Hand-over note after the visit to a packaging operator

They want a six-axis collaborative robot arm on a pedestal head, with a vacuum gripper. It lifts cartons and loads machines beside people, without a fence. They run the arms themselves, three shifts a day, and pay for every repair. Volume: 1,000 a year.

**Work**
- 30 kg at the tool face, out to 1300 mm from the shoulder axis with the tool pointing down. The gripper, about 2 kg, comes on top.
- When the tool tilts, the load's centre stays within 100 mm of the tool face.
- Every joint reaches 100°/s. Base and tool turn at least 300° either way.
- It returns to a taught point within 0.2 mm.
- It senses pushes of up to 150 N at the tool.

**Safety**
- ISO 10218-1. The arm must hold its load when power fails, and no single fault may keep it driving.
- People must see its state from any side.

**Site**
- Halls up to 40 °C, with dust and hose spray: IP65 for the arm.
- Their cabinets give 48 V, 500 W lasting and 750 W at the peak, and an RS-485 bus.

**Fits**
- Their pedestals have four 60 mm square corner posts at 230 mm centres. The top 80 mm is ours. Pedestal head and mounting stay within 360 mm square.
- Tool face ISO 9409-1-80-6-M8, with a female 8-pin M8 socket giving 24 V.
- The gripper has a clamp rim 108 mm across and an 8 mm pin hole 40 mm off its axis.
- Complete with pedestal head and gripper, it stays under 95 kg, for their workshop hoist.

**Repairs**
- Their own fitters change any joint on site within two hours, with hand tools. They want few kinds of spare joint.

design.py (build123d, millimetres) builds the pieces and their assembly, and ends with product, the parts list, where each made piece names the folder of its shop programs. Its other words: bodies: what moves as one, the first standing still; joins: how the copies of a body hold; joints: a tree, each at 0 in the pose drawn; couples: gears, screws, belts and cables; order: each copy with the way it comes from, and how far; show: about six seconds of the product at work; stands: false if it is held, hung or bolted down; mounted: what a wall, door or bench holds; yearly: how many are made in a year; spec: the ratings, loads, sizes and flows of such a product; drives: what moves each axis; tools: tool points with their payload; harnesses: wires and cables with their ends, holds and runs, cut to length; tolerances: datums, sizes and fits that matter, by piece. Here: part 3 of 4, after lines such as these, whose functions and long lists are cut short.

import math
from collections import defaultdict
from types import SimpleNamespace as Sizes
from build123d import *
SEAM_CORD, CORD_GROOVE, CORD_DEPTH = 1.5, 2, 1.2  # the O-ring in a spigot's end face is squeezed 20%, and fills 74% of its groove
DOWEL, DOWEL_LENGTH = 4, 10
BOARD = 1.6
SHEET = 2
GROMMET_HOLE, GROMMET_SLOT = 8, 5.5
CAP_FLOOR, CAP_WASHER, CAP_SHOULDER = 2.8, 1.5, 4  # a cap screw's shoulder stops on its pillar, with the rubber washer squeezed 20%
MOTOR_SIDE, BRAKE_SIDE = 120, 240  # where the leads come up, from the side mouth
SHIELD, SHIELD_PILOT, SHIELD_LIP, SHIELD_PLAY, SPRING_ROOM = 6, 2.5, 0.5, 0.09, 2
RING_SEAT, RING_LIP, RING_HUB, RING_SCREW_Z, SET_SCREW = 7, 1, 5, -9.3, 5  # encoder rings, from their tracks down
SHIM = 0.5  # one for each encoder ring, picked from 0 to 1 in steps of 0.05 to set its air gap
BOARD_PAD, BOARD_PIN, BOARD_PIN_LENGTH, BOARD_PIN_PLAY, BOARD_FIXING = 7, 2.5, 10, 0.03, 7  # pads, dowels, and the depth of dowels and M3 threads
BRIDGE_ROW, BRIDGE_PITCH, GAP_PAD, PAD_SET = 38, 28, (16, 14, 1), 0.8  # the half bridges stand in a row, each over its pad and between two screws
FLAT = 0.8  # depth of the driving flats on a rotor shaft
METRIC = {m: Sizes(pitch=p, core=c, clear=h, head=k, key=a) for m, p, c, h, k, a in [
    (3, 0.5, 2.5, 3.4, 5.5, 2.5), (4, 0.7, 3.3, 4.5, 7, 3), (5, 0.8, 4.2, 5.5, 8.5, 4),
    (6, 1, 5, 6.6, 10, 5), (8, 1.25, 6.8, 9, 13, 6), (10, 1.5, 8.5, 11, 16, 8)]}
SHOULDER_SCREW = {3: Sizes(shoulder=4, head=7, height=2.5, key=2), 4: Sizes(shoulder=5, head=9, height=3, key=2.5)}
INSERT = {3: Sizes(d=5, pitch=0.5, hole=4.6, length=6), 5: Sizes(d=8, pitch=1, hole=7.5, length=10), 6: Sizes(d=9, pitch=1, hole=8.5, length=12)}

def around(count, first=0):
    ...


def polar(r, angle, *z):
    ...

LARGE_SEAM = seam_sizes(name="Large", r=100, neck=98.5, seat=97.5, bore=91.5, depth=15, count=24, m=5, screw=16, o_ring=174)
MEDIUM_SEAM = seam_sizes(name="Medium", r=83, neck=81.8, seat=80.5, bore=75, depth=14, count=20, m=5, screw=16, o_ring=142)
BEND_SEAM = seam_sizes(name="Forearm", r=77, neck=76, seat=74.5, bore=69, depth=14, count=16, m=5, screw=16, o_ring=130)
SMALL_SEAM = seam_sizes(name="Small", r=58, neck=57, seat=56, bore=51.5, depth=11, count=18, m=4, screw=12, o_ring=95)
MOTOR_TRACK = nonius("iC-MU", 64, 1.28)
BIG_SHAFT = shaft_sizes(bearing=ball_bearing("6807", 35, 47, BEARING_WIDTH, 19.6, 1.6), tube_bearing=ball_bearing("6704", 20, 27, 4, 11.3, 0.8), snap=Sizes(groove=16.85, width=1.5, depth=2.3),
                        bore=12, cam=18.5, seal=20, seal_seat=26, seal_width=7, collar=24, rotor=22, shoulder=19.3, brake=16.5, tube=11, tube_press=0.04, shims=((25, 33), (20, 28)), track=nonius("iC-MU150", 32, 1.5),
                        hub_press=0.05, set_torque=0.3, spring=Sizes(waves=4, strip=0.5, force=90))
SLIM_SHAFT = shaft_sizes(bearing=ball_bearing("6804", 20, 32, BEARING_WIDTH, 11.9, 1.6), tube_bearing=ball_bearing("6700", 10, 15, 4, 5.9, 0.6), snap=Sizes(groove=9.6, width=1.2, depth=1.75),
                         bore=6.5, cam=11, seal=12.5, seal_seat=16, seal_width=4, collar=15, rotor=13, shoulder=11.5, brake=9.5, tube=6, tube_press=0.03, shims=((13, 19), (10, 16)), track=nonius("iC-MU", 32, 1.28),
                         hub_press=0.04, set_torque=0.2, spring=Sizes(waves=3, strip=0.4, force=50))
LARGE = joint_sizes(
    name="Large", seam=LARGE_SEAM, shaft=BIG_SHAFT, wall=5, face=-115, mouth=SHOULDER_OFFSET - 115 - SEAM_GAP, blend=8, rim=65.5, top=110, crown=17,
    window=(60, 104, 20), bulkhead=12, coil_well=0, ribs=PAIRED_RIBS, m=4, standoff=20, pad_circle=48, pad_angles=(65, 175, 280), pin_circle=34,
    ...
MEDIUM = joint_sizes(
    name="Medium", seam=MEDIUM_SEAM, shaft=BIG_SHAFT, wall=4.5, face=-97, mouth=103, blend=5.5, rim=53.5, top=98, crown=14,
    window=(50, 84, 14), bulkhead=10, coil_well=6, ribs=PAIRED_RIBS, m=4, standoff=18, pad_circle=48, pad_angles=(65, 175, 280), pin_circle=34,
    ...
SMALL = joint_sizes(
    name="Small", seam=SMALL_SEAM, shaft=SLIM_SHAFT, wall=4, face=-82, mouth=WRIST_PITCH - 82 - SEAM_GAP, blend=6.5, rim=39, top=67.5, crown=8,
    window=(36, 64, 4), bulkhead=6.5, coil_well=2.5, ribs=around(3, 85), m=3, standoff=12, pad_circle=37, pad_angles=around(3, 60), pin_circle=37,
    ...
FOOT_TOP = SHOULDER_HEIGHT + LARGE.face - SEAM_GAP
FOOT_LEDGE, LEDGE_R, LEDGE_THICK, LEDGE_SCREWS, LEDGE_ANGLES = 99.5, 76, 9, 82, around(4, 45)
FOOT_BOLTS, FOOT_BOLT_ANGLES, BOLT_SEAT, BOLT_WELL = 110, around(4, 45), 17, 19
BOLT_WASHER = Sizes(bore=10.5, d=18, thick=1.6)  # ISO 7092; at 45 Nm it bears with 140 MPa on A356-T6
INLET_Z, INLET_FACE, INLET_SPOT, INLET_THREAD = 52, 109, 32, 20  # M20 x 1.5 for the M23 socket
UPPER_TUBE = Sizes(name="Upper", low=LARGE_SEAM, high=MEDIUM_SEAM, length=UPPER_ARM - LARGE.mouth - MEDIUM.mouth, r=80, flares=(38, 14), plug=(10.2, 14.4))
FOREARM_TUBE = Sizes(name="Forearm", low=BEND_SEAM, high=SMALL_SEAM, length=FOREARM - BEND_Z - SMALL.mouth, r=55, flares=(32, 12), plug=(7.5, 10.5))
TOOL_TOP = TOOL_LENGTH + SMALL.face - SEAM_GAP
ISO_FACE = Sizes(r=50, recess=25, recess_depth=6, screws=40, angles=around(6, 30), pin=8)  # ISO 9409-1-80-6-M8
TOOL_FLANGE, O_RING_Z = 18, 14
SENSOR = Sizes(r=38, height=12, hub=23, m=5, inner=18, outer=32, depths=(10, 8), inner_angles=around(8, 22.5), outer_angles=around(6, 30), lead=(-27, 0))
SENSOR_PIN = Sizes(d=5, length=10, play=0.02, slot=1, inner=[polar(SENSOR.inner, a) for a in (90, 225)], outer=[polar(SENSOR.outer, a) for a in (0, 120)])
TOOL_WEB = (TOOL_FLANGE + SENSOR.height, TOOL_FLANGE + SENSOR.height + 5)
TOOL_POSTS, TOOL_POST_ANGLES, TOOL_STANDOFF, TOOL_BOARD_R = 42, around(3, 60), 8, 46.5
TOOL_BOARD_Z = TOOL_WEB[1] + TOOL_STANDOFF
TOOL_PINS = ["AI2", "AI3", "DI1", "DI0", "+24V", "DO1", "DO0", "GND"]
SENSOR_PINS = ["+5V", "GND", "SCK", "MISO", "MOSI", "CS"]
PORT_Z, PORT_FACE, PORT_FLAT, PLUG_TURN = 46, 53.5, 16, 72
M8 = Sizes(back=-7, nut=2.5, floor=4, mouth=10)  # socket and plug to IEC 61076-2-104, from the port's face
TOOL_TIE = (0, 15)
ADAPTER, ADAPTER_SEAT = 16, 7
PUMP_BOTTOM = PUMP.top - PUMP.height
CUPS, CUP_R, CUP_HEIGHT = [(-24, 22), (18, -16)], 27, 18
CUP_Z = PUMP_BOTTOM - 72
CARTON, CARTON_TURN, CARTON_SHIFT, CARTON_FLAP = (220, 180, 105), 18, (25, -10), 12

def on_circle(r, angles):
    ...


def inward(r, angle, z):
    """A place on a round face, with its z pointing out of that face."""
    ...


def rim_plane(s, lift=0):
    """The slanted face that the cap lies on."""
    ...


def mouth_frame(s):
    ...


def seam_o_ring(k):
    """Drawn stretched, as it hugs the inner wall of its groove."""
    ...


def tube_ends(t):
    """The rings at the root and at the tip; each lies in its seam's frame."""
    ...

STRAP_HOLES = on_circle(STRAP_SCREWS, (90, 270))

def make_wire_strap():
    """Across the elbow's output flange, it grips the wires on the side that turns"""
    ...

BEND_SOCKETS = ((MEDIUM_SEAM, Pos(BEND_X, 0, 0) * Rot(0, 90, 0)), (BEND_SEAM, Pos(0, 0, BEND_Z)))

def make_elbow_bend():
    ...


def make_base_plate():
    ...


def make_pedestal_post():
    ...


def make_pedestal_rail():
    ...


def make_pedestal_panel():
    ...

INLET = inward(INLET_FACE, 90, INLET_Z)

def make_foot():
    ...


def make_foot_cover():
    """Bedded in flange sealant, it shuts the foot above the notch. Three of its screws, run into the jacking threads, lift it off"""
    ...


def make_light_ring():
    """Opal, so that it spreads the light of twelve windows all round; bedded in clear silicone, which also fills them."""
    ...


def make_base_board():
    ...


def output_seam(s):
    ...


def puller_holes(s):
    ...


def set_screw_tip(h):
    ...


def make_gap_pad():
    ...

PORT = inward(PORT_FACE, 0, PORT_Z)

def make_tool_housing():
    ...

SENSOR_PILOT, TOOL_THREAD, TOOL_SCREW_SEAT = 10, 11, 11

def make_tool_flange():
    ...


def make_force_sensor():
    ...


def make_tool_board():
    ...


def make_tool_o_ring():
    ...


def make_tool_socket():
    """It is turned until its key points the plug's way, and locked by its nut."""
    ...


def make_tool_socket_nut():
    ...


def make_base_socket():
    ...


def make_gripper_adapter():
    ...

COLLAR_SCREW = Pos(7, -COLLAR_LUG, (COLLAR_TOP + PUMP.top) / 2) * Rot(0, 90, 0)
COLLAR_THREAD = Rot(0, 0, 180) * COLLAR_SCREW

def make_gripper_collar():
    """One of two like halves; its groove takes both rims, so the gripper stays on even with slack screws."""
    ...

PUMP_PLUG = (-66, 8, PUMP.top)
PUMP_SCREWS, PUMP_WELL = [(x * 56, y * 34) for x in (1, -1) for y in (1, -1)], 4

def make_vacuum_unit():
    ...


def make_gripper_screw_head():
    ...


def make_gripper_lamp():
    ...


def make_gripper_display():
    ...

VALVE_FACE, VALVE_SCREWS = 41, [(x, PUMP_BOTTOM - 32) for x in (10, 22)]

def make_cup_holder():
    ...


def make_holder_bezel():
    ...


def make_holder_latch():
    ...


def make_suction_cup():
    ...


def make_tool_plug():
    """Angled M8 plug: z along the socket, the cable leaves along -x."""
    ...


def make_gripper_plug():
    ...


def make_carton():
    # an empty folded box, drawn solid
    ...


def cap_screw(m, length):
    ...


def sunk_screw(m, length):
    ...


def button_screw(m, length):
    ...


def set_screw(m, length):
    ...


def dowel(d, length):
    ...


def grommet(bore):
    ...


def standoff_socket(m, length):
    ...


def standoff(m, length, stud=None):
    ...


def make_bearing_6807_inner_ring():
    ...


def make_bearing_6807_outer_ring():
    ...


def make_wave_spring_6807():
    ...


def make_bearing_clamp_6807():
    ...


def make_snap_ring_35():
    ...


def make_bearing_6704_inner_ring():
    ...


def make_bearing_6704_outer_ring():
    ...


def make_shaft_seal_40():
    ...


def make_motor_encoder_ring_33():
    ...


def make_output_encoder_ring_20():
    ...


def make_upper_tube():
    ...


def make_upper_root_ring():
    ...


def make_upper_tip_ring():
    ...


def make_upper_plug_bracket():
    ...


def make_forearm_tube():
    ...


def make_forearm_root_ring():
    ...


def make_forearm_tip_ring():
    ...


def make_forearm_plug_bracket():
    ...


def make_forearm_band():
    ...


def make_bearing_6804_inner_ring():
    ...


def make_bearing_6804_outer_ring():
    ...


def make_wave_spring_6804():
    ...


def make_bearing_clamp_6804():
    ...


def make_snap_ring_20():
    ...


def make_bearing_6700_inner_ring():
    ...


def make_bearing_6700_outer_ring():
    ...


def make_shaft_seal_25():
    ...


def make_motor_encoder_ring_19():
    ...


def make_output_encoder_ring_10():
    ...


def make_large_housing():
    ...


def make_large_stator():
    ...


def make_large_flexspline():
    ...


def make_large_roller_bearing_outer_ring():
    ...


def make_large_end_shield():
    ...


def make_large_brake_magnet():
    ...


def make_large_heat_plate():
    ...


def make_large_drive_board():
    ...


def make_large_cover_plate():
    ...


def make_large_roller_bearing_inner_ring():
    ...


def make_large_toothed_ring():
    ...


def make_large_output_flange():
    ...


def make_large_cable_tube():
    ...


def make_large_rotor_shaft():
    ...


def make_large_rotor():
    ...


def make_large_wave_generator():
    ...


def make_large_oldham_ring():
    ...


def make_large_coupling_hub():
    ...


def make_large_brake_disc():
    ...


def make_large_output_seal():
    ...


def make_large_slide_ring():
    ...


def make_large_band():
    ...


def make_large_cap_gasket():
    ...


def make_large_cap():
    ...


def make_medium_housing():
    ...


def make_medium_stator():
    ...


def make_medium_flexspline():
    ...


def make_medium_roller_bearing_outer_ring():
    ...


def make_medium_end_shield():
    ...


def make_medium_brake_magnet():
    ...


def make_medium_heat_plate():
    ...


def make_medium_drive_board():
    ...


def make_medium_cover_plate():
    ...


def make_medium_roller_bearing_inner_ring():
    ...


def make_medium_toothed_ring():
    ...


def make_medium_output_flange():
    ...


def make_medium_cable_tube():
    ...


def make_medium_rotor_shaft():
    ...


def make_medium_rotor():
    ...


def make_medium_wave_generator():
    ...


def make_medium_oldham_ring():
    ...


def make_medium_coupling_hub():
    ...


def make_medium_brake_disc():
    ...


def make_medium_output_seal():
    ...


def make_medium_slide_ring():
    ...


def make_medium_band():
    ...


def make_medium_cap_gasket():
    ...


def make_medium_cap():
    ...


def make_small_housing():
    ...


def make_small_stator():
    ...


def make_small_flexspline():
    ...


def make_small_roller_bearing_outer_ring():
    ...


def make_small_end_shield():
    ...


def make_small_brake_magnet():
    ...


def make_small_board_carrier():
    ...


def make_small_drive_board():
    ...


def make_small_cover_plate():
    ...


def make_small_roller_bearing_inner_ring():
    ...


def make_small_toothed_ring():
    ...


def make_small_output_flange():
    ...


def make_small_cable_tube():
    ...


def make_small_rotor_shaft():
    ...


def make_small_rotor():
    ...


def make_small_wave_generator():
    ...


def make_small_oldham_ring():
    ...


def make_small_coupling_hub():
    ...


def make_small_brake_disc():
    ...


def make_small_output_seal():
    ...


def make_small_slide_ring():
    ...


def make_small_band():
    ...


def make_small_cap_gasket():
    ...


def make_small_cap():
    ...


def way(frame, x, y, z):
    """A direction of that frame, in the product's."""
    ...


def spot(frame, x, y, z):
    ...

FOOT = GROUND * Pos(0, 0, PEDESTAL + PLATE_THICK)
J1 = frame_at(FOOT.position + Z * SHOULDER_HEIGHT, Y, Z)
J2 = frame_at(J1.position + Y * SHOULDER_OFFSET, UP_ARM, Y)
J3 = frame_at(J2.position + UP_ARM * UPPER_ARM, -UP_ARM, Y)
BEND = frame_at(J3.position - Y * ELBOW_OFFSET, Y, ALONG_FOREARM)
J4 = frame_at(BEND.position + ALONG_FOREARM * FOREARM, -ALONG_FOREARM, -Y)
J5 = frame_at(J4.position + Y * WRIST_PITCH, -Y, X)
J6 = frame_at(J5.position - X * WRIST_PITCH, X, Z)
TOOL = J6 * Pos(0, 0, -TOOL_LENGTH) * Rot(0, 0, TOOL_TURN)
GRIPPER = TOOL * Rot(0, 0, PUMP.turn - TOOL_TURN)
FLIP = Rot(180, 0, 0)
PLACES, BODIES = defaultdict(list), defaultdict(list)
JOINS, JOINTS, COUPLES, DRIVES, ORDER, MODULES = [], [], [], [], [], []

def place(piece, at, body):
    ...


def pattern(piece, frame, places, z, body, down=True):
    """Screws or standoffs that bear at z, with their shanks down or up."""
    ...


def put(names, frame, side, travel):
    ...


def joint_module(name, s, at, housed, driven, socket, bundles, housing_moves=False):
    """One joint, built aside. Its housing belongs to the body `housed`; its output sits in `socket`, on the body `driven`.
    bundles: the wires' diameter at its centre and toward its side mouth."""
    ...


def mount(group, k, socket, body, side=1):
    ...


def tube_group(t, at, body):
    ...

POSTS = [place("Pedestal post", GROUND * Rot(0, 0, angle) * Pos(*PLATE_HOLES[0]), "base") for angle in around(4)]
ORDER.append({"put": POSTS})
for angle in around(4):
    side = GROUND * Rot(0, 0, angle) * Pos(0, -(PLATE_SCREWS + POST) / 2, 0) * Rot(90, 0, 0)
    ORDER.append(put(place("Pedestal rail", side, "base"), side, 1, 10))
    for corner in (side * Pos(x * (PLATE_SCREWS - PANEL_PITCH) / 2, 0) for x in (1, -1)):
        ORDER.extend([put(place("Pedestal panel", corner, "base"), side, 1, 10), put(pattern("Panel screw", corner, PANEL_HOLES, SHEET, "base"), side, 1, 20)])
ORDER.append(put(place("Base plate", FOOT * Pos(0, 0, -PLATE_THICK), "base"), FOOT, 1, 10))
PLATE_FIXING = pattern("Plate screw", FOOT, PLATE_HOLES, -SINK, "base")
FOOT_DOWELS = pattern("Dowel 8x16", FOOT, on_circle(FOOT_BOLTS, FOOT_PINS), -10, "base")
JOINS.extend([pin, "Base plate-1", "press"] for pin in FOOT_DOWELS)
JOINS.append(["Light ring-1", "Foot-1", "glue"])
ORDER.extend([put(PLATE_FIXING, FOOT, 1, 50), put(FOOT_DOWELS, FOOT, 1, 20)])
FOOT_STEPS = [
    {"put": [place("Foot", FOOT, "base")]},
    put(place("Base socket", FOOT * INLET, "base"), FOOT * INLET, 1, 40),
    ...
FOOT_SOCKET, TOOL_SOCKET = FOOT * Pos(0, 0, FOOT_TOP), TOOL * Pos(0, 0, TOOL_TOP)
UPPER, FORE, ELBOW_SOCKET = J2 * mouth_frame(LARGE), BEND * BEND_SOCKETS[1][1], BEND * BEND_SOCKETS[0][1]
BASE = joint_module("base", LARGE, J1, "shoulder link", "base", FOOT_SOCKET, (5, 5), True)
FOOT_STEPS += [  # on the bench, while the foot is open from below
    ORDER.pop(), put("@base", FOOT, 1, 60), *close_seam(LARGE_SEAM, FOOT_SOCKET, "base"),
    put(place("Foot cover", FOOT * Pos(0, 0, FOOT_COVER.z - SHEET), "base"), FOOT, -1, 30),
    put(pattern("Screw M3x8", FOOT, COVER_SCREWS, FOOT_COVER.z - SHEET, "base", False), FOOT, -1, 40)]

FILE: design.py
ORDER.extend([{"group": "foot", "steps": FOOT_STEPS}, put("@foot", FOOT, 1, 30)])
for piece, z in (("Washer M10", BOLT_SEAT), ("Screw M10x35", BOLT_SEAT + BOLT_WASHER.thick)):
    for copy, angle in zip(pattern(piece, FOOT, on_circle(FOOT_BOLTS, FOOT_BOLT_ANGLES), z, "base"), FOOT_BOLT_ANGLES):
        ORDER.append({"put": [copy], "path": [[0, 0, 60], way(FOOT, *polar(100, angle, 0))]})
SHOULDER = joint_module("shoulder", LARGE, J2, "upper arm", "shoulder link", J1 * mouth_frame(LARGE), (5, 5), True)
mount("@shoulder", LARGE_SEAM, J1 * mouth_frame(LARGE), "shoulder link")
mount(tube_group(UPPER_TUBE, UPPER, "upper arm"), LARGE_SEAM, UPPER, "upper arm")
ELBOW = joint_module("elbow", MEDIUM, J3, "upper arm", "forearm", ELBOW_SOCKET, (3.5, 5))
mount("@elbow", MEDIUM_SEAM, J3 * mouth_frame(MEDIUM), "upper arm", -1)
STRAP = ELBOW.out * Pos(0, 0, MEDIUM.spigot_end) * FLIP
STRAP_GRIP = place("Grommet 3.5", STRAP, "forearm")
ORDER.extend(put(names, STRAP, 1, 20) for names in (place("Wire strap", STRAP, "forearm"), pattern("Screw M3x8", STRAP, STRAP_HOLES, SHEET, "forearm"), STRAP_GRIP))
mount(place("Elbow bend", BEND, "forearm"), MEDIUM_SEAM, ELBOW_SOCKET, "forearm", -1)
mount(tube_group(FOREARM_TUBE, FORE, "forearm"), BEND_SEAM, FORE, "forearm")
WRIST_1 = joint_module("wrist 1", SMALL, J4, "forearm", "first wrist link", J5 * mouth_frame(SMALL), (3.5, 3.5))
mount("@wrist 1", SMALL_SEAM, J4 * mouth_frame(SMALL), "forearm", -1)
WRIST_2 = joint_module("wrist 2", SMALL, J5, "first wrist link", "second wrist link", J6 * mouth_frame(SMALL), (3.5, 3.5))
mount("@wrist 2", SMALL_SEAM, J5 * mouth_frame(SMALL), "first wrist link", -1)
WRIST_3 = joint_module("wrist 3", SMALL, J6, "second wrist link", "tool", TOOL_SOCKET, (2.2, 3.5))
mount("@wrist 3", SMALL_SEAM, J6 * mouth_frame(SMALL), "second wrist link", -1)

# tool end
TOOL_BOARD_POSTS = on_circle(TOOL_POSTS, TOOL_POST_ANGLES)
HOUSING_PINS, FLANGE_PINS = (pattern("Sensor pin", TOOL, places, z - SENSOR_PIN.length / 2, "tool") for places, z in ((SENSOR_PIN.outer, TOOL_WEB[0]), (SENSOR_PIN.inner, TOOL_FLANGE)))
JOINS.extend([pin, holder, "press"] for pins, holder in ((HOUSING_PINS, "Tool housing-1"), (FLANGE_PINS, "Tool flange-1")) for pin in pins)
ORDER.append({"group": "tool end", "steps": [
    {"put": [place("Tool housing", TOOL, "tool")]}, put(HOUSING_PINS, TOOL, -1, 40),
    put(place("Force sensor", TOOL * Pos(0, 0, TOOL_FLANGE), "tool"), TOOL, -1, 40),
    put(pattern("Screw M5x12", TOOL, on_circle(SENSOR.outer, SENSOR.outer_angles), TOOL_WEB[1], "tool"), TOOL, 1, 60),
    {"group": "flange", "steps": [{"put": [place("Tool flange", TOOL, "tool")]}, put(FLANGE_PINS, TOOL, 1, 20),
                                  {"put": [place("Tool O ring", TOOL * Pos(0, 0, O_RING_Z), "tool")], "in_place": "wound"}]},  # stretched into its groove
    put("@flange", TOOL, -1, 30),
    put(pattern("Screw M5x16", TOOL, on_circle(SENSOR.inner, SENSOR.inner_angles), TOOL_SCREW_SEAT, "tool", False), TOOL, -1, 30),
    {"group": "port", "steps": [{"put": [place("Tool socket", TOOL * PORT * Rot(0, 0, PLUG_TURN), "tool")]}, put(place("Tool socket nut", TOOL * PORT, "tool"), TOOL * PORT, -1, 15)]},
    put("@port", TOOL * PORT, 1, 20),
    put(pattern(f"Standoff M3x{TOOL_STANDOFF}", TOOL, TOOL_BOARD_POSTS, TOOL_WEB[1], "tool"), TOOL, 1, 50),
    put(place("Tool board", TOOL * Pos(0, 0, TOOL_BOARD_Z), "tool"), TOOL, 1, 40),
    put(pattern("Screw M3x6", TOOL, TOOL_BOARD_POSTS, TOOL_BOARD_Z + BOARD, "tool"), TOOL, 1, 40)]})
mount("@tool end", SMALL_SEAM, TOOL_SOCKET, "tool", -1)

# cover plates and caps, once the harness is in
for module in MODULES:
    size, frame = module.s, module.at
    wells = [frame * Pos(*polar(size.post, angle, seat + CAP_FLOOR)) for angle, seat in zip(size.posts, size.cap_seats)]
    lid, gasket = place(f"{size.name} cap", frame, module.body), place(f"{size.name} cap gasket", frame * rim_plane(size).location, module.body)
    JOINS.append([gasket, lid, "glue"])
    ORDER.extend([*module.closing, {"group": f"{module.name} cap", "steps": [{"put": [lid]}, put(gasket, frame, -1, 20)]}, put(f"@{module.name} cap", frame, 1, 70),
                  put([place(f"Cap seal M{size.m}", well, module.body) for well in wells], frame, 1, 30),
                  put([place(f"Cap screw M{size.m}", well * Pos(0, 0, CAP_SHOULDER - CAP_FLOOR), module.body) for well in wells], frame, 1, 30)])

# gripper and its load
TOOL_PLUG = TOOL * PORT * Rot(0, 0, PLUG_TURN)
TOOL_DOWEL = place("Dowel 8x28", TOOL * Pos(ISO_FACE.screws, 0, -ADAPTER - 4), "tool")
HALVES = [GRIPPER * Rot(0, 0, angle) for angle in around(2)]
SUCKERS = pattern("Suction cup", GRIPPER, CUPS, CUP_Z, "tool")
GRIPPER_SCREWS = [*pattern("Gripper screw head", GRIPPER, PUMP_SCREWS, PUMP_BOTTOM + PUMP_WELL, "tool", False),
                  *pattern("Gripper screw head", GRIPPER * Rot(90, 0, 0), VALVE_SCREWS, VALVE_FACE, "tool")]
JOINS.extend([[TOOL_DOWEL, "Gripper adapter-1", "press"], ["Gripper collar-1", "Gripper adapter-1", "clamp"], *([cup, "Cup holder-1", "press"] for cup in SUCKERS)])
ORDER.extend([
    {"group": "adapter", "steps": [{"put": [place("Gripper adapter", TOOL, "tool")]}, put(TOOL_DOWEL, TOOL, 1, 20)]}, put("@adapter", TOOL, -1, 20),
    put(pattern("Screw M8x16", TOOL, on_circle(ISO_FACE.screws, ISO_FACE.angles), -ADAPTER_SEAT, "tool", False), TOOL, -1, 30),
    put([place(piece, GRIPPER, "tool") for piece in ("Vacuum unit", "Gripper lamp", "Gripper display", "Cup holder", "Holder bezel", "Holder latch")] + GRIPPER_SCREWS, TOOL, -1, 50),
    *(put(place("Gripper collar", half, "tool"), half * COLLAR_SCREW, 1, 70) for half in HALVES),
    *(put(place("Screw M5x20", half * COLLAR_SCREW, "tool"), half * COLLAR_SCREW, 1, 25) for half in HALVES),
    put(place("Gripper plug", GRIPPER * Pos(*PUMP_PLUG), "tool"), TOOL, 1, 15),
    put(SUCKERS, TOOL, -1, 20), put(place("Tool plug", TOOL_PLUG, "tool"), TOOL_PLUG, 1, 15),
    put(place("Carton", GRIPPER * Pos(*CARTON_SHIFT, CUP_Z) * Rot(0, 0, CARTON_TURN), "tool"), TOOL, -1, 20)])


# Rails: +48 V comes from the control box through the base socket, 500 W without end and 750 W (16 A) at the peak, and passes with the RS-485 bus from board to board.
#   The controller plans each move within that power: a large joint gives its rated torque up to 55 degrees a second, and less above.
#   Fuses, all time-lag: 16 A in the control box for two AWG16 a pole as far as the elbow; 10 A there for two AWG20 a pole through the wrists;
#   2 A on each drive board for its AUX rail, which feeds logic and brake and, from wrist 3, the tool board's AWG24.
#   Each drive board makes +12 V (gate drivers, 0.1 A), +5 V (encoders, 0.15 A) and +3.3 V (two processors, 0.1 A).
#   The control box's dump resistor lies on the arm's side of its contactors and holds the rail under 56 V. A drive that reads 58 V shorts its winding, and returns no more energy.
#   The surge diodes clamp spikes under 83 V; transistors and converters bear 100 V, and so do the 80 V capacitors as a surge.
# Motors (25, 18 and 6 A; 1.7 times that at the peak): three half bridges on the joint's drive board, plug J3, the motor's own leads, two to a phase in the larger joints.
#   There J3 is a Mega-Fit, 23 A a contact, for 21 and 15 A at the peak. Two four-terminal shunts measure the phase currents.
# Temperatures: a thermistor in each winding, plug J5, the motor's own leads; another at the bridges. At 120 or 100 C the joint stops and its brake holds it.
# Brakes (0.21 A): plug J4, the brake's own leads, between two switches; a 24 V clamp lets the coil's current die quickly.
# Encoders: two chips under each drive board read the rings on the rotor shaft and the cable tube, and need no cable.
# Force sensor: tool board J3, its own lead. Gripper: tool board J2, the M8 socket and the gripper cable. Light ring: three colours, switched on the base board.
# Safety has two channels in each joint. The drive processor reads the motor's encoder, and owns the gate enable and the brake's low switch. The monitor reads the output's encoder,
#   and owns the SAFE rail, from which brake and gate drivers live. They compare positions, and each tests the other's switch.
# The stop button is on the pendant; the control box slows the arm, withdraws its permit from both channels and cuts the 48 V. Under 36 V the 5 V converter locks out, and both channels drop.
SUPPLY_FUSE, WRIST_FUSE, AUX_FUSE = 16, 10, 2
SIX_WAY = ["+48V", "+48V", "BUS_A", "GND", "GND", "BUS_B"]
ELBOW_OUT = ["FUSED", "FUSED", "BUS_A", "GND", "GND", "BUS_B"]
WRIST_OUT = ["+48V", "+48V", "BUS_A", "AUX", "GND", "GND", "BUS_B", "GND"]
TOOL_IN = ["AUX", "GND", "BUS_A", "BUS_B"]
M8_COLOURS = ["white", "brown", "green", "yellow", "grey", "pink", "blue", "red"]
WRIST_LENGTHS = (36, 200, 55)
LEAD_LENGTHS = {"Large": (140, 104, 125), "Medium": (129, 88, 105), "Small": (95, 68, 85)}  # motor, brake, thermistor
HARNESSES = []


def trunk(start, end, gauge, amps, plus="+48V"):
    """Supply and bus between plugs with those pins, in fine-stranded PTFE wires that slide on each other as the joint twists them."""
    pins = lambda plug, net: [k for k, name in enumerate(plug, 1) if name == net]
    wires = []
    for net, size, colour, load in ((plus, gauge, "red", amps), ("GND", gauge, "black", amps), ("BUS_A", "AWG26", "white", 0.05), ("BUS_B", "AWG26", "blue", 0.05)):
        pairs = list(zip(pins(start, net.split(">")[0]), pins(end, net.split(">")[-1])))
        wires += [[net, f"a.{a}", f"b.{b}", f"{size} PTFE flex {colour}", load / len(pairs)] for a, b in pairs]
    return wires


ARM_WIRES = trunk(SIX_WAY, SIX_WAY, "AWG16", SUPPLY_FUSE)


def harness(name, after, a, b, via, holds=None, cover=None, **conductors):
    run = {"via": ["a", *via, "b"], **({"cover": cover} if cover else {})}
    HARNESSES.append({"name": name, "after": after, "ends": {"a": a, "b": b}, "holds": holds or {}, "runs": [run], **conductors})


def header(board, ref, **more):
    return {"board": board, "ref": ref, **more}


def end_on(copy, by, frame, **more):
    """An end whose wires leave along z of that frame, in a row along its y."""
    return {"on": copy, "by": by, "at": spot(frame, 0, 0, 0), "out": way(frame, 0, 0, 1), "row": way(frame, 0, 1, 0), **more}


def solder_cups(copy, frame, places):
    return end_on(copy, "solder", frame, pins={str(k): spot(frame, x, y, 0) for k, (x, y) in enumerate(places, 1)})


def grip(copy, frame, x, z, **more):
    return {"by": copy, "at": spot(frame, x, 0, z), "along": way(frame, 0, 0, 1), **more}


def centre_grip(j):
    return grip(j.grips[0], j.at, 0, j.s.plate_z + SHEET / 2, after=j.grips[0])


def eye_grip(j):
    return grip(j.grips[1], j.at, j.s.eye, j.s.plate_z + SHEET / 2, after=j.grips[1])


def arch(j, side, x):
    """Over the cover plate, between a bus plug and the grommet at x."""
    return spot(j.at, (j.s.bus_plug[0] + x) / 2, side * j.s.bus_plug[1] / 2, j.s.plate_z + j.s.standoff + 3)


def through_mouth(j):
    return [spot(j.at, j.s.way - 1, 0, j.s.board_z - 12), spot(j.at, j.s.way + 3, 0, 8)]


def bus_in(j):
    return header(j.board, "J1", keyed="a flag on its wires", after=j.grips[0])


def bus_out(j, **more):
    return header(j.board, "J2", keyed="no flag on its wires", after=j.grips[0], **more)


def link(name, after, inner, outer, lengths, wires):
    """Through the side mouth of one joint and the hollow shaft of the other. A wrist's cable tube is too narrow for the plug, whose housing goes on afterwards."""
    mouth, hollow = (inner, outer) if inner is BASE else (outer, inner)
    side = 1 if mouth is outer else -1
    via = [lengths[0], arch(mouth, side, mouth.s.eye), "eye", lengths[1], *through_mouth(mouth), spot(hollow.at, 0, 0, hollow.s.tube_z), spot(hollow.at, 0, 0, 0),
           "centre", lengths[2], arch(hollow, -side, 0)]
    ends = (bus_in(mouth), bus_out(hollow, fitted_in_place=True)) if mouth is outer else (bus_out(mouth), bus_in(hollow))
    harness(name, after, *ends, via, {"eye": eye_grip(mouth), "centre": centre_grip(hollow)}, "twisted", wires=wires)


def inline_plugs(t, at, plug, name):
    """The pair on a tube's bracket: the half toward the base, and the half in the tube."""
    face = at * Pos(0, 0, -t.low.depth)
    return (end_on(f"{t.name} plug bracket-1", plug, face * FLIP, mates=f"{name}.a"), end_on(f"{t.name} plug bracket-1", plug, face))


# the trunk, from the base socket to the tool board
harness("Inlet", "Base board-1", solder_cups("Base socket-1", FOOT * INLET * Pos(0, 0, -16) * FLIP, on_circle(5.5, around(6))), header("Base board-1", "J1", keyed="by reach"),
        [75, spot(FOOT, 0, 62, INLET_Z + 2)], wires=ARM_WIRES)
harness("Base", "Base board-1", header("Base board-1", "J2", keyed="by reach"), bus_in(BASE),
        [90, spot(FOOT, 22, 0, FOOT_LEDGE - 42), "foot", 230, spot(J1, 0, 0, LARGE.tube_z + 10), spot(J1, 0, 0, 0), "centre", 90, arch(BASE, 1, 0)],
        {"foot": grip("Grommet 5-1", FOOT, 0, FOOT_LEDGE + BOARD / 2, after="Grommet 5-1"), "centre": centre_grip(BASE)}, "twisted", wires=ARM_WIRES)
link("Shoulder", "@shoulder", BASE, SHOULDER, (65, 326, 90), ARM_WIRES)

UPPER_PAIR, FORE_PAIR = inline_plugs(UPPER_TUBE, UPPER, "Mini-Fit 2x3", "Upper arm"), inline_plugs(FOREARM_TUBE, FORE, "Micro-Fit 2x3", "Forearm")
harness("Shoulder tail", "@shoulder", bus_out(SHOULDER), UPPER_PAIR[0], [65, arch(SHOULDER, -1, LARGE.eye), "eye", 125, spot(J2, LARGE.way - 6, 0, 20)],
        {"eye": eye_grip(SHOULDER)}, "twisted", wires=ARM_WIRES)
harness("Upper arm", "Upper plug bracket-1", UPPER_PAIR[1], bus_in(ELBOW),
        [520, spot(J3, MEDIUM.mouth, 0, 0), *through_mouth(ELBOW)[::-1], "eye", 55, arch(ELBOW, 1, MEDIUM.eye)],
        {"eye": eye_grip(ELBOW)}, "twisted", wires=ARM_WIRES)
harness("Elbow", "@elbow", bus_out(ELBOW), FORE_PAIR[0],
        [75, arch(ELBOW, -1, 0), "centre", 182, spot(J3, 0, 0, 0), "strap", 185, spot(BEND, 28, 0, 28)],
        {"centre": centre_grip(ELBOW), "strap": grip(STRAP_GRIP, STRAP, 0, SHEET / 2, after=STRAP_GRIP)}, "twisted", wires=trunk(ELBOW_OUT, SIX_WAY, "AWG20", WRIST_FUSE, "FUSED>+48V"))
harness("Forearm", "Forearm plug bracket-1", FORE_PAIR[1], bus_in(WRIST_1),
        [400, spot(J4, SMALL.mouth, 0, 0), *through_mouth(WRIST_1)[::-1], "eye", WRIST_LENGTHS[0], arch(WRIST_1, 1, SMALL.eye)],
        {"eye": eye_grip(WRIST_1)}, "twisted", wires=trunk(SIX_WAY, SIX_WAY, "AWG20", WRIST_FUSE))
link("Wrist 1", "@wrist 2", WRIST_1, WRIST_2, WRIST_LENGTHS, trunk(SIX_WAY, WRIST_OUT, "AWG20", WRIST_FUSE))
link("Wrist 2", "@wrist 3", WRIST_2, WRIST_3, WRIST_LENGTHS, trunk(SIX_WAY, WRIST_OUT, "AWG20", WRIST_FUSE))
harness("Wrist 3", "@wrist 3", bus_out(WRIST_3, fitted_in_place=True), header("Tool board-1", "J1"),
        [WRIST_LENGTHS[2], arch(WRIST_3, -1, 0), "centre", 166, spot(J6, 0, 0, 0), spot(J6, 0, 0, SMALL.tube_z), "tie", 15],
        {"centre": centre_grip(WRIST_3), "tie": {"tie": "Tool board-1", "at": spot(TOOL, *TOOL_TIE, TOOL_BOARD_Z + BOARD + 1.2), "along": way(TOOL, 0, 1, 0)}},
        "twisted", wires=trunk(WRIST_OUT, TOOL_IN, "AWG24", 1, "AUX"))

# motor, thermistor and brake leads, up through the board's notches
for module in MODULES:
    size, frame, title = module.s, module.at, module.name.capitalize()
    coil_z, magnet_z = size.stack[1] + size.winding / 2, size.brake_z + 5
    leads = [(net, colour, pin) for net, colour, pins in zip("UVW", ("brown", "black", "grey"), size.phases) for pin in pins]
    rise = lambda side, z, top: [spot(frame, *polar(size.way - 1, side, z + 12)), spot(frame, *polar(size.way, side, size.board_z + 6)),
                                 spot(frame, *polar((size.way + size.lead_plug) / 2, side, size.board_z + top))]
    harness(f"{title} motor", module.coils, end_on(module.coils, "lead", frame * inward(size.stator - 3, MOTOR_SIDE, coil_z), pitch=size.lead_pitch),
            header(module.board, "J3", after=module.board), [LEAD_LENGTHS[size.name][0], *rise(MOTOR_SIDE, coil_z, 41 if size.cooled else 26)],
            wires=[[net, f"a.{k}", f"b.{pin}", f"{size.lead} silicone {colour}", 3 * size.amps / len(leads)] for k, (net, colour, pin) in enumerate(leads, 1)])
    harness(f"{title} brake", module.board, end_on(module.magnet, "lead", frame * inward(size.brake, BRAKE_SIDE, magnet_z), pitch=2), header(module.board, "J4"),
            [LEAD_LENGTHS[size.name][1], *rise(BRAKE_SIDE, magnet_z, 19)],
            wires=[["SAFE", "a.1", "b.1", "AWG24 silicone red", 0.21], ["BRAKE", "a.2", "b.2", "AWG24 silicone blue", 0.21]])
    side, (lead, plug) = frame * Rot(0, 0, MOTOR_SIDE), size.thermistor
    harness(f"{title} thermistor", module.coils, end_on(module.coils, "lead", side * Pos(0, -lead) * inward(math.sqrt((size.stator - 3) ** 2 - lead ** 2), 0, coil_z), pitch=1),
            header(module.board, "J5", after=module.board),
            [LEAD_LENGTHS[size.name][2], spot(side, size.way - 3, -lead, coil_z + 12), spot(side, size.way, -6.5, size.board_z + 3),
             spot(side, (size.way + size.lead_plug) / 2 - 2, -plug + 2, size.board_z + 14)],
            wires=[[net, f"a.{k}", f"b.{k}", "AWG28 PTFE white", 0.001] for k, net in enumerate(("HEAT_MOTOR", "GND"), 1)])

# tool end and gripper
TOOL_AMPS = [1 if net in ("+24V", "GND") else 0.05 for net in TOOL_PINS]
harness("Force sensor", "Tool board-1", end_on("Force sensor-1", "lead", TOOL * Pos(*SENSOR.lead, TOOL_WEB[0]), pitch=1), header("Tool board-1", "J3"),
        [50, spot(TOOL, *SENSOR.lead, TOOL_BOARD_Z + 8), spot(TOOL, -19.5, 0, TOOL_BOARD_Z + 16)],
        wires=[[net, f"a.{k}", f"b.{k}", f"AWG28 PTFE {colour}", 0.05] for k, (net, colour) in enumerate(zip(SENSOR_PINS, ("red", "black", *M8_COLOURS)), 1)])
harness("Tool socket", "Tool board-1", solder_cups("Tool socket-1", TOOL * PORT * Pos(0, 0, M8.back) * FLIP, [*on_circle(2, around(7)), (0, 0)]), header("Tool board-1", "J2"), [26],
        wires=[[net, f"a.{k}", f"b.{k}", f"AWG26 PTFE {colour}", amps] for k, (net, colour, amps) in enumerate(zip(TOOL_PINS, M8_COLOURS, TOOL_AMPS), 1)])
harness("Gripper", "Tool plug-1", end_on("Tool socket-1", "M8 8", TOOL_PLUG * Pos(-14, 0, 25) * Rot(0, -90, 0), drawn="Tool plug-1"),
        end_on("Vacuum unit-1", "M8 8", GRIPPER * Pos(*PUMP_PLUG) * Pos(0, 0, 36), drawn="Gripper plug-1"),
        [200, *(spot(TOOL, *polar(*p)) for p in ((76, -30, 53), (66, -75, 56), (65, -115, 52), (67, -148, 40)))],
        cables=[{"kind": "8x0.14 black cable", "d": 4.6, "from": "a", "to": "b",
                 "cores": [[net, str(k), str(k), colour, amps] for k, (net, colour, amps) in enumerate(zip(TOOL_PINS, M8_COLOURS, TOOL_AMPS), 1)]}])


# ================================================================ what each piece is
GRAPHITE, BLUE, BRIGHT, BLACK = "#77756f paint", "#9fbfdc plastic", "aluminium", "#2b2b2d plastic"
CAST, WROUGHT, SHEET_METAL, STAINLESS = "aluminium A356", "aluminium 6061-T6", "aluminium 5052-H32", "stainless steel 304"  # all castings are heat treated to T6
GRIPPER_UNIT = "vacuum gripper 24 V 20 W with clamp collar and cup holder"
PIECES = {}


def made(name, material, finish):
    PIECES[name] = {"folder": name.lower().replace(" ", "_"), "material": material, "finish": finish}


def bought(name, what, finish=None, grams=None, material="steel", **more):
    PIECES[name] = {"bought": what, **({"finish": finish} if finish else {}), **({"grams": grams, "material": material} if grams else {}), **more}


def thread(male, d, start, end, pitch=None):
    return {"male": male, "d": d, "pitch": pitch or METRIC[d].pitch, "from": list(start), "to": list(end)}


def tapped(places, m, start, end):
    return [thread(False, m, (x, y, start), (x, y, end)) for x, y in places]


def buy_standoff(m, length, kind="Standoff", stud=None):
    across, stud = METRIC[m].head, stud or 2 * m
    bought(f"{kind} M{m}x{length}", f"male-female hexagon standoff M{m} x {length}, {across} across flats, stud {stud}", "nickel", round(across ** 2 * length / 185, 1), "brass",
           threads=[thread(True, m, (0, 0, 0), (0, 0, -stud)), *tapped([(0, 0)], m, length, length - standoff_socket(m, length))])


def buy_encoder_ring(kind, bore, t, grams, fixing="", **more):
    bought(f"{kind} encoder ring {2 * bore:g}", f"magnetic nonius ring on an aluminium hub, {t.pairs} pole pairs of {t.pole} mm, bore {2 * bore:g} H6{fixing}", "blackened steel", grams, "aluminium", **more)


for size in (LARGE, MEDIUM, SMALL):
    n, g = size.name, size.grams
    gear = f"strain wave reducer, hat-type unit with crossed roller bearing and Oldham coupling, size {size.gear_size}, 100:1"
    motor = f"frameless brushless motor {2 * size.stator} x {size.stator_length}, 48 V {size.motor} Nm {size.amps} A, with 10k thermistor"
    brake = f"spring-applied brake {2 * size.brake} mm, {size.holds} Nm, coil 48 V 10 W"
    made(f"{n} housing", CAST, GRAPHITE)
    made(f"{n} cap", "PC-ABS", BLUE)
    made(f"{n} cap gasket", "foam", "black rubber")
    made(f"{n} slide ring", "PTFE", "white plastic")
    made(f"{n} output flange", WROUGHT, BRIGHT)
    made(f"{n} rotor shaft", "alloy steel 42CrMo4", "blackened steel")
    made(f"{n} end shield", WROUGHT, BRIGHT)
    made(f"{n} cable tube", WROUGHT, BRIGHT)
    made(f"{n} cover plate", SHEET_METAL, BRIGHT)
    made(f"{n} drive board", "FR4", "green")
    bought(f"{n} flexspline", gear, "steel", g.flexspline)
    bought(f"{n} toothed ring", gear, "blackened steel", g.ring)
    bought(f"{n} wave generator", gear, "steel", g.cam, threads=tapped(puller_holes(size), size.m, size.out + 1.5, size.out + size.ring_width - 1))
    bought(f"{n} Oldham ring", gear, "bronze", g.slider, "phosphor bronze")
    bought(f"{n} coupling hub", gear, "blackened steel", g.hub)
    bought(f"{n} roller bearing outer ring", gear, "steel", g.outer)
    bought(f"{n} roller bearing inner ring", gear, "steel", g.inner,
           threads=tapped(on_circle(size.ring_screws, size.ring_angles), size.gear_m, size.out + size.ring_width, size.out + size.ring_width + 2.5 * size.gear_m))
    bought(f"{n} stator", motor, "copper", g.stator)
    bought(f"{n} rotor", motor, "nickel", g.rotor)
    bought(f"{n} brake magnet", brake, "zinc steel", g.magnet)
    bought(f"{n} brake disc", brake, "blackened steel", g.disc)
    bought(f"{n} output seal", f"rotary lip seal {2 * size.seal:g} x {2 * size.seal_seat} x {size.seal_width}", "black rubber", round(size.seal * 0.6), "rubber NBR")
    made(f"{n} {size.carrier}", WROUGHT, BRIGHT)
    for length in size.pillars:
        buy_standoff(size.m, length)
    buy_standoff(3, size.standoff, "Board standoff", stud=BOARD_FIXING)
for m, k in INSERT.items():
    bought(f"Insert M{m}", f"self-tapping threaded insert, type 302, hardened steel, M{m}, {k.d} x {k.length}", "zinc steel", round((k.d ** 2 - m ** 2) * k.length / 165, 1),
           threads=[thread(True, k.d, (0, 0, 0), (0, 0, k.length), -k.pitch), *tapped([(0, 0)], m, 0, k.length)])
for m, k in SHOULDER_SCREW.items():  # fitted dry: threadlocker cracks PC-ABS
    bought(f"Cap screw M{m}", f"low-head socket shoulder screw M{m}, shoulder {k.shoulder} across and {CAP_SHOULDER} long", "stainless steel", round(k.head ** 2 / 35, 1), "stainless steel",
           threads=[thread(True, m, (0, 0, -CAP_SHOULDER), (0, 0, -CAP_SHOULDER - 1.5 * m))])
    bought(f"Cap seal M{m}", f"rubber sealing washer {k.shoulder} x {k.head} x {CAP_WASHER}", "grey rubber", 0.1, "rubber EPDM")
for h, grams in ((BIG_SHAFT, 15), (SLIM_SHAFT, 9)):
    for b, half, clearance in ((h.bearing, grams, ""), (h.tube_bearing, h.tube_end ** 2 / 35, ", clearance C3")):
        unit = f"sealed ball bearing {b.name}, {2 * b.inner:g} x {2 * b.outer:g} x {b.width}{clearance}"
        bought(f"Bearing {b.name} inner ring", unit, "steel", round(0.8 * half, 1))
        bought(f"Bearing {b.name} outer ring", unit, "steel", round(1.2 * half, 1))
    made(f"Bearing clamp {h.bearing.name}", STAINLESS, "stainless steel")
    bought(f"Wave spring {h.bearing.name}", f"wave spring washer for a {2 * h.outer:g} mm bearing seat, {h.spring.force} N at {SPRING_ROOM} mm", "blackened steel",
           round(h.outer * h.spring.strip / 10, 1), "spring steel", flexible=True)
    bought(f"Snap ring {2 * h.journal:g}", f"circlip without lugs, type SW {2 * h.journal:g}, thickness picked at assembly", "blackened steel", round(h.journal ** 2 / 110, 1), "spring steel", flexible=True)
    bought(f"Shaft seal {2 * h.seal:g}", f"rotary lip seal {2 * h.seal:g} x {2 * h.seal_seat} x {h.seal_width}", "black rubber", grams - 5, "rubber NBR")
    buy_encoder_ring("Motor", h.brake, MOTOR_TRACK, 36, f", tightened to {h.set_torque} Nm", threads=[thread(False, 3, *(spot(set_screw_tip(h), 0, 0, z) for z in (FLAT + RING_HUB, FLAT)))])
    buy_encoder_ring("Output", h.tube_end, h.track, 10)
    for bore, across in h.shims:
        bought(f"Encoder shim {bore}x{across}", f"shim ring {bore} x {across} x {SHIM}, thickness picked at assembly", "steel", round((across ** 2 - bore ** 2) * SHIM / 162, 1))
for k in (LARGE_SEAM, MEDIUM_SEAM, BEND_SEAM, SMALL_SEAM):
    made(f"{k.name} band", "rubber NBR", "black rubber")
    bought(f"{k.name} seam O ring", f"O-ring {k.o_ring} x {SEAM_CORD}", "black rubber", round(k.o_ring / 145, 1), "rubber NBR")
    bought(f"Seam screw M{k.m}", f"ISO10642 M{k.m}x{k.screw}")
for t in (UPPER_TUBE, FOREARM_TUBE):
    for name in (f"{t.name} tube", *(e.name for e in tube_ends(t))):
        made(name, WROUGHT, BRIGHT)
    made(f"{t.name} plug bracket", SHEET_METAL, BRIGHT)
for bore in (2.2, 3.5, 5):
    bought(f"Grommet {bore}", f"split strain-relief grommet, bore {bore}, for an {GROMMET_HOLE} mm hole", "black rubber", 0.3, "rubber EPDM")
for name in PLACES:
    if name.startswith("Screw "):
        bought(name, "ISO4762 " + name.split()[1])
made("Pedestal post", WROUGHT, "#16181c paint")
made("Pedestal rail", WROUGHT, "#16181c paint")
made("Pedestal panel", SHEET_METAL, "#1d2c40 paint")
made("Base plate", WROUGHT, BRIGHT)
made("Foot", CAST, BRIGHT)
made("Foot cover", SHEET_METAL, BRIGHT)
made("Light ring", "PC", "#c6c8ca plastic")
made("Base board", "FR4", "green")
made("Elbow bend", CAST, GRAPHITE)
made("Wire strap", SHEET_METAL, BRIGHT)
made("Tool housing", WROUGHT, BRIGHT)
made("Tool flange", WROUGHT, BRIGHT)
made("Tool board", "FR4", "green")
made("Gripper adapter", WROUGHT, BRIGHT)
buy_standoff(3, TOOL_STANDOFF)
bought("Screw M10x35", "ISO4762 M10x35", "zinc steel")
bought("Washer M10", "hardened small washer ISO 7092, 10.5 x 18 x 1.6", "zinc steel", 2)
bought("Board pin", f"ISO2338 {BOARD_PIN}x{BOARD_PIN_LENGTH}")
bought("Sensor pin", f"ISO2338 {SENSOR_PIN.d}x{SENSOR_PIN.length}")
bought("Plate screw", "ISO10642 M8x35")
bought("Panel screw", "ISO7380 M8x12", "blackened steel")
bought("Seam pin", f"ISO2338 {DOWEL}x{DOWEL_LENGTH}")
bought("Dowel 8x16", "ISO2338 8x16")
bought("Dowel 8x28", "ISO2338 8x28")
bought("Clamp screw", "ISO7380 M3x6")
bought("Set screw", f"ISO4026 M3x{SET_SCREW}")
bought("Gap pad", "self-adhesive insulating thermal pad, 3 W/mK, {} x {} x {}".format(*GAP_PAD), "#8c96a8 plastic", 0.7, "silicone")
bought("Tool O ring", "ORING 97x2")
bought("Base socket", "sealed M23 panel connector, 7 pins, 20 A, M20 x 1.5 thread", "nickel", 60, "brass", threads=[thread(True, INLET_THREAD, (0, 0, 0), (0, 0, -16), 1.5)])
bought("Tool socket", "sealed M8 panel socket, female, 8 pins, positionable", "nickel", 6, "brass",
       threads=[thread(True, 8, (0, 0, M8.floor - 1), (0, 0, M8.back), 1), thread(False, 8, (0, 0, M8.mouth), (0, 0, M8.floor), 1)])
bought("Tool socket nut", "sealing lock nut M8 x 1, 11 across flats", "nickel", 1, "brass", threads=[thread(False, 8, (0, 0, 0), (0, 0, M8.nut), 1)])
bought("Tool plug", "M8 angled plug, male, 8 pins", BLACK, 10, "TPU", threads=[thread(True, 8, (0, 0, M8.mouth), (0, 0, M8.floor + 1), 1)])
# the arm reports 200 N and 20 Nm about the tared payload; the sensor carries that payload and the wrists' peak torque as well
bought("Force sensor", "six-axis force and torque sensor, 1400 N, 110 Nm, overload 300%, 5 V", "stainless steel", 330, "stainless steel",
       threads=tapped(on_circle(SENSOR.inner, SENSOR.inner_angles), SENSOR.m, 0, SENSOR.depths[0])
       + tapped(on_circle(SENSOR.outer, SENSOR.outer_angles), SENSOR.m, SENSOR.height, SENSOR.height - SENSOR.depths[1]))
bought("Vacuum unit", GRIPPER_UNIT, BLACK, 1400, "PA6")
bought("Gripper collar", GRIPPER_UNIT, "blackened steel", 75, "aluminium", threads=[thread(False, 5, spot(COLLAR_THREAD, 0, 0, -8), spot(COLLAR_THREAD, 0, 0, -20))])
bought("Gripper screw head", GRIPPER_UNIT, "stainless steel", 0.6, "stainless steel")
bought("Gripper lamp", GRIPPER_UNIT, "#2f9bff plastic", 3, "PC")
bought("Gripper display", GRIPPER_UNIT, "#c9ccd0 plastic", 5, "PC")
bought("Gripper plug", GRIPPER_UNIT, "nickel", 12, "brass")
bought("Cup holder", GRIPPER_UNIT, "#18181a plastic", 280, "PA6")
bought("Holder bezel", GRIPPER_UNIT, "nickel", 3, "brass")
bought("Holder latch", GRIPPER_UNIT, "stainless steel", 3, "stainless steel")
bought("Suction cup", "bellows suction cup 54 mm", "#3f7f4a plastic", 14, "silicone")
bought("Carton", "carton 220 x 180 x 105", "#e6e4de paint", 120, "card", prop=True)


def seam_fits(sockets=(), spigots=()):
    """A seam is held close, so that its screws spend little of their force on closing the play."""
    faces = [(at, k.bore, k.depth, "H7") for k, at in sockets] + [(at, k.spigot, k.depth, "h7") for k, at in spigots]
    return {"features": [{"at": spot(at, -r, 0, -depth / 2), "size": size} for at, r, depth, size in faces]}


SEAM_FITS = {
    "Foot": seam_fits(sockets=[(LARGE_SEAM, Pos(0, 0, FOOT_TOP))]),
    "Elbow bend": seam_fits(sockets=BEND_SOCKETS),
    "Tool housing": seam_fits(sockets=[(SMALL_SEAM, Pos(0, 0, TOOL_TOP))]),
    **{f"{s.name} housing": seam_fits(sockets=[(s.seam, mouth_frame(s))]) for s in (LARGE, MEDIUM, SMALL)},
    **{f"{s.name} output flange": seam_fits(spigots=[(s.seam, output_seam(s))]) for s in (LARGE, MEDIUM, SMALL)},
    **{e.name: seam_fits(spigots=[(e.seam, Pos())]) for t in (UPPER_TUBE, FOREARM_TUBE) for e in tube_ends(t)}}


def copies(name, piece):
    return [at * piece for at in PLACES[name]]


if __name__ == "__main__":
    assembly = Compound(children=[
        *copies("Pedestal post", make_pedestal_post()),  # Pedestal post
        *copies("Pedestal rail", make_pedestal_rail()),  # Pedestal rail
        *copies("Pedestal panel", make_pedestal_panel()),  # Pedestal panel
        *copies("Base plate", make_base_plate()),  # Base plate
        *copies("Foot", make_foot()),  # Foot
        *copies("Base socket", make_base_socket()),  # Base socket
        *copies("Base board", make_base_board()),  # Base board
        *copies("Grommet 5", grommet(5)),  # Grommet 5
        *copies("Light ring", make_light_ring()),  # Light ring
        *copies("Bearing 6807 inner ring", make_bearing_6807_inner_ring()),  # Bearing 6807 inner ring
        *copies("Bearing 6807 outer ring", make_bearing_6807_outer_ring()),  # Bearing 6807 outer ring
        *copies("Wave spring 6807", make_wave_spring_6807()),  # Wave spring 6807
        *copies("Bearing clamp 6807", make_bearing_clamp_6807()),  # Bearing clamp 6807
        *copies("Snap ring 35", make_snap_ring_35()),  # Snap ring 35
        *copies("Bearing 6704 inner ring", make_bearing_6704_inner_ring()),  # Bearing 6704 inner ring
        *copies("Bearing 6704 outer ring", make_bearing_6704_outer_ring()),  # Bearing 6704 outer ring
        *copies("Shaft seal 40", make_shaft_seal_40()),  # Shaft seal 40
        *copies("Motor encoder ring 33", make_motor_encoder_ring_33()),  # Motor encoder ring 33
        *copies("Output encoder ring 20", make_output_encoder_ring_20()),  # Output encoder ring 20
        *copies("Foot cover", make_foot_cover()),  # Foot cover
        *copies("Upper tube", make_upper_tube()),  # Upper tube
        *copies("Upper root ring", make_upper_root_ring()),  # Upper root ring
        *copies("Upper tip ring", make_upper_tip_ring()),  # Upper tip ring
        *copies("Upper plug bracket", make_upper_plug_bracket()),  # Upper plug bracket
        *copies("Grommet 3.5", grommet(3.5)),  # Grommet 3.5
        *copies("Elbow bend", make_elbow_bend()),  # Elbow bend
        *copies("Wire strap", make_wire_strap()),  # Wire strap
        *copies("Forearm tube", make_forearm_tube()),  # Forearm tube
        *copies("Forearm root ring", make_forearm_root_ring()),  # Forearm root ring
        *copies("Forearm tip ring", make_forearm_tip_ring()),  # Forearm tip ring
        *copies("Forearm plug bracket", make_forearm_plug_bracket()),  # Forearm plug bracket
        *copies("Forearm seam O ring", seam_o_ring(BEND_SEAM)),  # Forearm seam O ring
        *copies("Forearm band", make_forearm_band()),  # Forearm band
        *copies("Bearing 6804 inner ring", make_bearing_6804_inner_ring()),  # Bearing 6804 inner ring
        *copies("Bearing 6804 outer ring", make_bearing_6804_outer_ring()),  # Bearing 6804 outer ring
        *copies("Wave spring 6804", make_wave_spring_6804()),  # Wave spring 6804
        *copies("Bearing clamp 6804", make_bearing_clamp_6804()),  # Bearing clamp 6804
        *copies("Snap ring 20", make_snap_ring_20()),  # Snap ring 20
        *copies("Bearing 6700 inner ring", make_bearing_6700_inner_ring()),  # Bearing 6700 inner ring
        *copies("Bearing 6700 outer ring", make_bearing_6700_outer_ring()),  # Bearing 6700 outer ring
        *copies("Shaft seal 25", make_shaft_seal_25()),  # Shaft seal 25
        *copies("Motor encoder ring 19", make_motor_encoder_ring_19()),  # Motor encoder ring 19
        *copies("Output encoder ring 10", make_output_encoder_ring_10()),  # Output encoder ring 10
        *copies("Grommet 2.2", grommet(2.2)),  # Grommet 2.2
        *copies("Tool housing", make_tool_housing()),  # Tool housing
        *copies("Force sensor", make_force_sensor()),  # Force sensor
        *copies("Tool flange", make_tool_flange()),  # Tool flange
        *copies("Tool O ring", make_tool_o_ring()),  # Tool O ring
        *copies("Tool socket", make_tool_socket()),  # Tool socket
        *copies("Tool socket nut", make_tool_socket_nut()),  # Tool socket nut
        *copies("Tool board", make_tool_board()),  # Tool board
        *copies("Suction cup", make_suction_cup()),  # Suction cup
        *copies("Gripper adapter", make_gripper_adapter()),  # Gripper adapter
        *copies("Vacuum unit", make_vacuum_unit()),  # Vacuum unit
        *copies("Gripper collar", make_gripper_collar()),  # Gripper collar
        *copies("Gripper screw head", make_gripper_screw_head()),  # Gripper screw head
        *copies("Gripper lamp", make_gripper_lamp()),  # Gripper lamp
        *copies("Gripper display", make_gripper_display()),  # Gripper display
        *copies("Cup holder", make_cup_holder()),  # Cup holder
        *copies("Holder bezel", make_holder_bezel()),  # Holder bezel
        *copies("Holder latch", make_holder_latch()),  # Holder latch
        *copies("Gripper plug", make_gripper_plug()),  # Gripper plug
        *copies("Tool plug", make_tool_plug()),  # Tool plug
        *copies("Carton", make_carton()),  # Carton
        *copies("Large housing", make_large_housing()),  # Large housing
        *copies("Large stator", make_large_stator()),  # Large stator
        *copies("Large flexspline", make_large_flexspline()),  # Large flexspline
        *copies("Large roller bearing outer ring", make_large_roller_bearing_outer_ring()),  # Large roller bearing outer ring
        *copies("Large end shield", make_large_end_shield()),  # Large end shield
        *copies("Large brake magnet", make_large_brake_magnet()),  # Large brake magnet
        *copies("Large heat plate", make_large_heat_plate()),  # Large heat plate
        *copies("Gap pad", make_gap_pad()),  # Gap pad
        *copies("Large drive board", make_large_drive_board()),  # Large drive board
        *copies("Large cover plate", make_large_cover_plate()),  # Large cover plate
        *copies("Large roller bearing inner ring", make_large_roller_bearing_inner_ring()),  # Large roller bearing inner ring
        *copies("Large toothed ring", make_large_toothed_ring()),  # Large toothed ring
        *copies("Large output flange", make_large_output_flange()),  # Large output flange
        *copies("Large cable tube", make_large_cable_tube()),  # Large cable tube
        *copies("Large rotor shaft", make_large_rotor_shaft()),  # Large rotor shaft
        *copies("Large rotor", make_large_rotor()),  # Large rotor
        *copies("Large wave generator", make_large_wave_generator()),  # Large wave generator
        *copies("Large Oldham ring", make_large_oldham_ring()),  # Large Oldham ring
        *copies("Large coupling hub", make_large_coupling_hub()),  # Large coupling hub
        *copies("Large brake disc", make_large_brake_disc()),  # Large brake disc
        *copies("Large output seal", make_large_output_seal()),  # Large output seal
        *copies("Large slide ring", make_large_slide_ring()),  # Large slide ring
        *copies("Large seam O ring", seam_o_ring(LARGE_SEAM)),  # Large seam O ring
        *copies("Large band", make_large_band()),  # Large band
        *copies("Large cap gasket", make_large_cap_gasket()),  # Large cap gasket
        *copies("Large cap", make_large_cap()),  # Large cap
        *copies("Medium housing", make_medium_housing()),  # Medium housing
        *copies("Medium stator", make_medium_stator()),  # Medium stator
        *copies("Medium flexspline", make_medium_flexspline()),  # Medium flexspline
        *copies("Medium roller bearing outer ring", make_medium_roller_bearing_outer_ring()),  # Medium roller bearing outer ring
        *copies("Medium end shield", make_medium_end_shield()),  # Medium end shield
        *copies("Medium brake magnet", make_medium_brake_magnet()),  # Medium brake magnet
        *copies("Medium heat plate", make_medium_heat_plate()),  # Medium heat plate
        *copies("Medium drive board", make_medium_drive_board()),  # Medium drive board
        *copies("Medium cover plate", make_medium_cover_plate()),  # Medium cover plate
        *copies("Medium roller bearing inner ring", make_medium_roller_bearing_inner_ring()),  # Medium roller bearing inner ring
        *copies("Medium toothed ring", make_medium_toothed_ring()),  # Medium toothed ring
        *copies("Medium output flange", make_medium_output_flange()),  # Medium output flange
        *copies("Medium cable tube", make_medium_cable_tube()),  # Medium cable tube
        *copies("Medium rotor shaft", make_medium_rotor_shaft()),  # Medium rotor shaft
        *copies("Medium rotor", make_medium_rotor()),  # Medium rotor
        *copies("Medium wave generator", make_medium_wave_generator()),  # Medium wave generator
        *copies("Medium Oldham ring", make_medium_oldham_ring()),  # Medium Oldham ring
        *copies("Medium coupling hub", make_medium_coupling_hub()),  # Medium coupling hub

        *copies("Medium brake disc", make_medium_brake_disc()),  # Medium brake disc
        *copies("Medium output seal", make_medium_output_seal()),  # Medium output seal
        *copies("Medium slide ring", make_medium_slide_ring()),  # Medium slide ring
        *copies("Medium seam O ring", seam_o_ring(MEDIUM_SEAM)),  # Medium seam O ring
        *copies("Medium band", make_medium_band()),  # Medium band
        *copies("Medium cap gasket", make_medium_cap_gasket()),  # Medium cap gasket
        *copies("Medium cap", make_medium_cap()),  # Medium cap
        *copies("Small housing", make_small_housing()),  # Small housing
        *copies("Small stator", make_small_stator()),  # Small stator
        *copies("Small flexspline", make_small_flexspline()),  # Small flexspline
        *copies("Small roller bearing outer ring", make_small_roller_bearing_outer_ring()),  # Small roller bearing outer ring
        *copies("Small end shield", make_small_end_shield()),  # Small end shield
        *copies("Small brake magnet", make_small_brake_magnet()),  # Small brake magnet
        *copies("Small board carrier", make_small_board_carrier()),  # Small board carrier
        *copies("Small drive board", make_small_drive_board()),  # Small drive board
        *copies("Small cover plate", make_small_cover_plate()),  # Small cover plate
        *copies("Small roller bearing inner ring", make_small_roller_bearing_inner_ring()),  # Small roller bearing inner ring
        *copies("Small toothed ring", make_small_toothed_ring()),  # Small toothed ring
        *copies("Small output flange", make_small_output_flange()),  # Small output flange
        *copies("Small cable tube", make_small_cable_tube()),  # Small cable tube
        *copies("Small rotor shaft", make_small_rotor_shaft()),  # Small rotor shaft
        *copies("Small rotor", make_small_rotor()),  # Small rotor
        *copies("Small wave generator", make_small_wave_generator()),  # Small wave generator
        *copies("Small Oldham ring", make_small_oldham_ring()),  # Small Oldham ring
        *copies("Small coupling hub", make_small_coupling_hub()),  # Small coupling hub
        *copies("Small brake disc", make_small_brake_disc()),  # Small brake disc
        *copies("Small output seal", make_small_output_seal()),  # Small output seal
        *copies("Small slide ring", make_small_slide_ring()),  # Small slide ring
        *copies("Small seam O ring", seam_o_ring(SMALL_SEAM)),  # Small seam O ring
        *copies("Small band", make_small_band()),  # Small band
        *copies("Small cap gasket", make_small_cap_gasket()),  # Small cap gasket
        *copies("Small cap", make_small_cap()),  # Small cap
        *copies("Panel screw", button_screw(8, 12)),  # Panel screw
        *copies("Plate screw", sunk_screw(8, 35)),  # Plate screw
        *copies("Dowel 8x16", dowel(8, 16)),  # Dowel 8x16
        *copies("Dowel 8x28", dowel(8, 28)),  # Dowel 8x28
        *copies("Clamp screw", button_screw(3, 6)),  # Clamp screw
        *copies("Set screw", set_screw(3, SET_SCREW)),  # Set screw
        *copies("Screw M3x8", cap_screw(3, 8)),  # Screw M3x8
        *copies("Screw M6x45", cap_screw(6, 45)),  # Screw M6x45
        *copies("Screw M4x35", cap_screw(4, 35)),  # Screw M4x35
        *copies("Standoff M4x20", standoff(4, 20)),  # Standoff M4x20
        *copies("Seam pin", dowel(DOWEL, DOWEL_LENGTH)),  # Seam pin
        *copies("Seam screw M5", sunk_screw(LARGE_SEAM.m, LARGE_SEAM.screw)),  # Seam screw M5
        *copies("Screw M10x35", cap_screw(10, 35)),  # Screw M10x35
        *copies("Screw M4x30", cap_screw(4, 30)),  # Screw M4x30
        *copies("Screw M5x40", cap_screw(5, 40)),  # Screw M5x40
        *copies("Screw M3x30", cap_screw(3, 30)),  # Screw M3x30
        *copies("Screw M3x25", cap_screw(3, 25)),  # Screw M3x25
        *copies("Standoff M3x35", standoff(3, 35)),  # Standoff M3x35
        *copies("Standoff M3x15", standoff(3, 15)),  # Standoff M3x15
        *copies("Seam screw M4", sunk_screw(SMALL_SEAM.m, SMALL_SEAM.screw)),  # Seam screw M4
        *copies("Screw M5x12", cap_screw(5, 12)),  # Screw M5x12
        *copies("Screw M5x16", cap_screw(5, 16)),  # Screw M5x16
        *copies("Screw M5x20", cap_screw(5, 20)),  # Screw M5x20
        *copies("Standoff M3x8", standoff(3, 8)),  # Standoff M3x8
        *copies("Screw M3x6", cap_screw(3, 6)),  # Screw M3x6
        *copies("Screw M4x45", cap_screw(4, 45)),  # Screw M4x45
        *copies("Screw M4x40", cap_screw(4, 40)),  # Screw M4x40
        *copies("Screw M3x35", cap_screw(3, 35)),  # Screw M3x35
        *copies("Standoff M4x35", standoff(4, 35)),  # Standoff M4x35
        *copies("Standoff M4x55", standoff(4, 55)),  # Standoff M4x55
        *copies("Board standoff M3x20", standoff(3, LARGE.standoff, BOARD_FIXING)),  # Board standoff M3x20
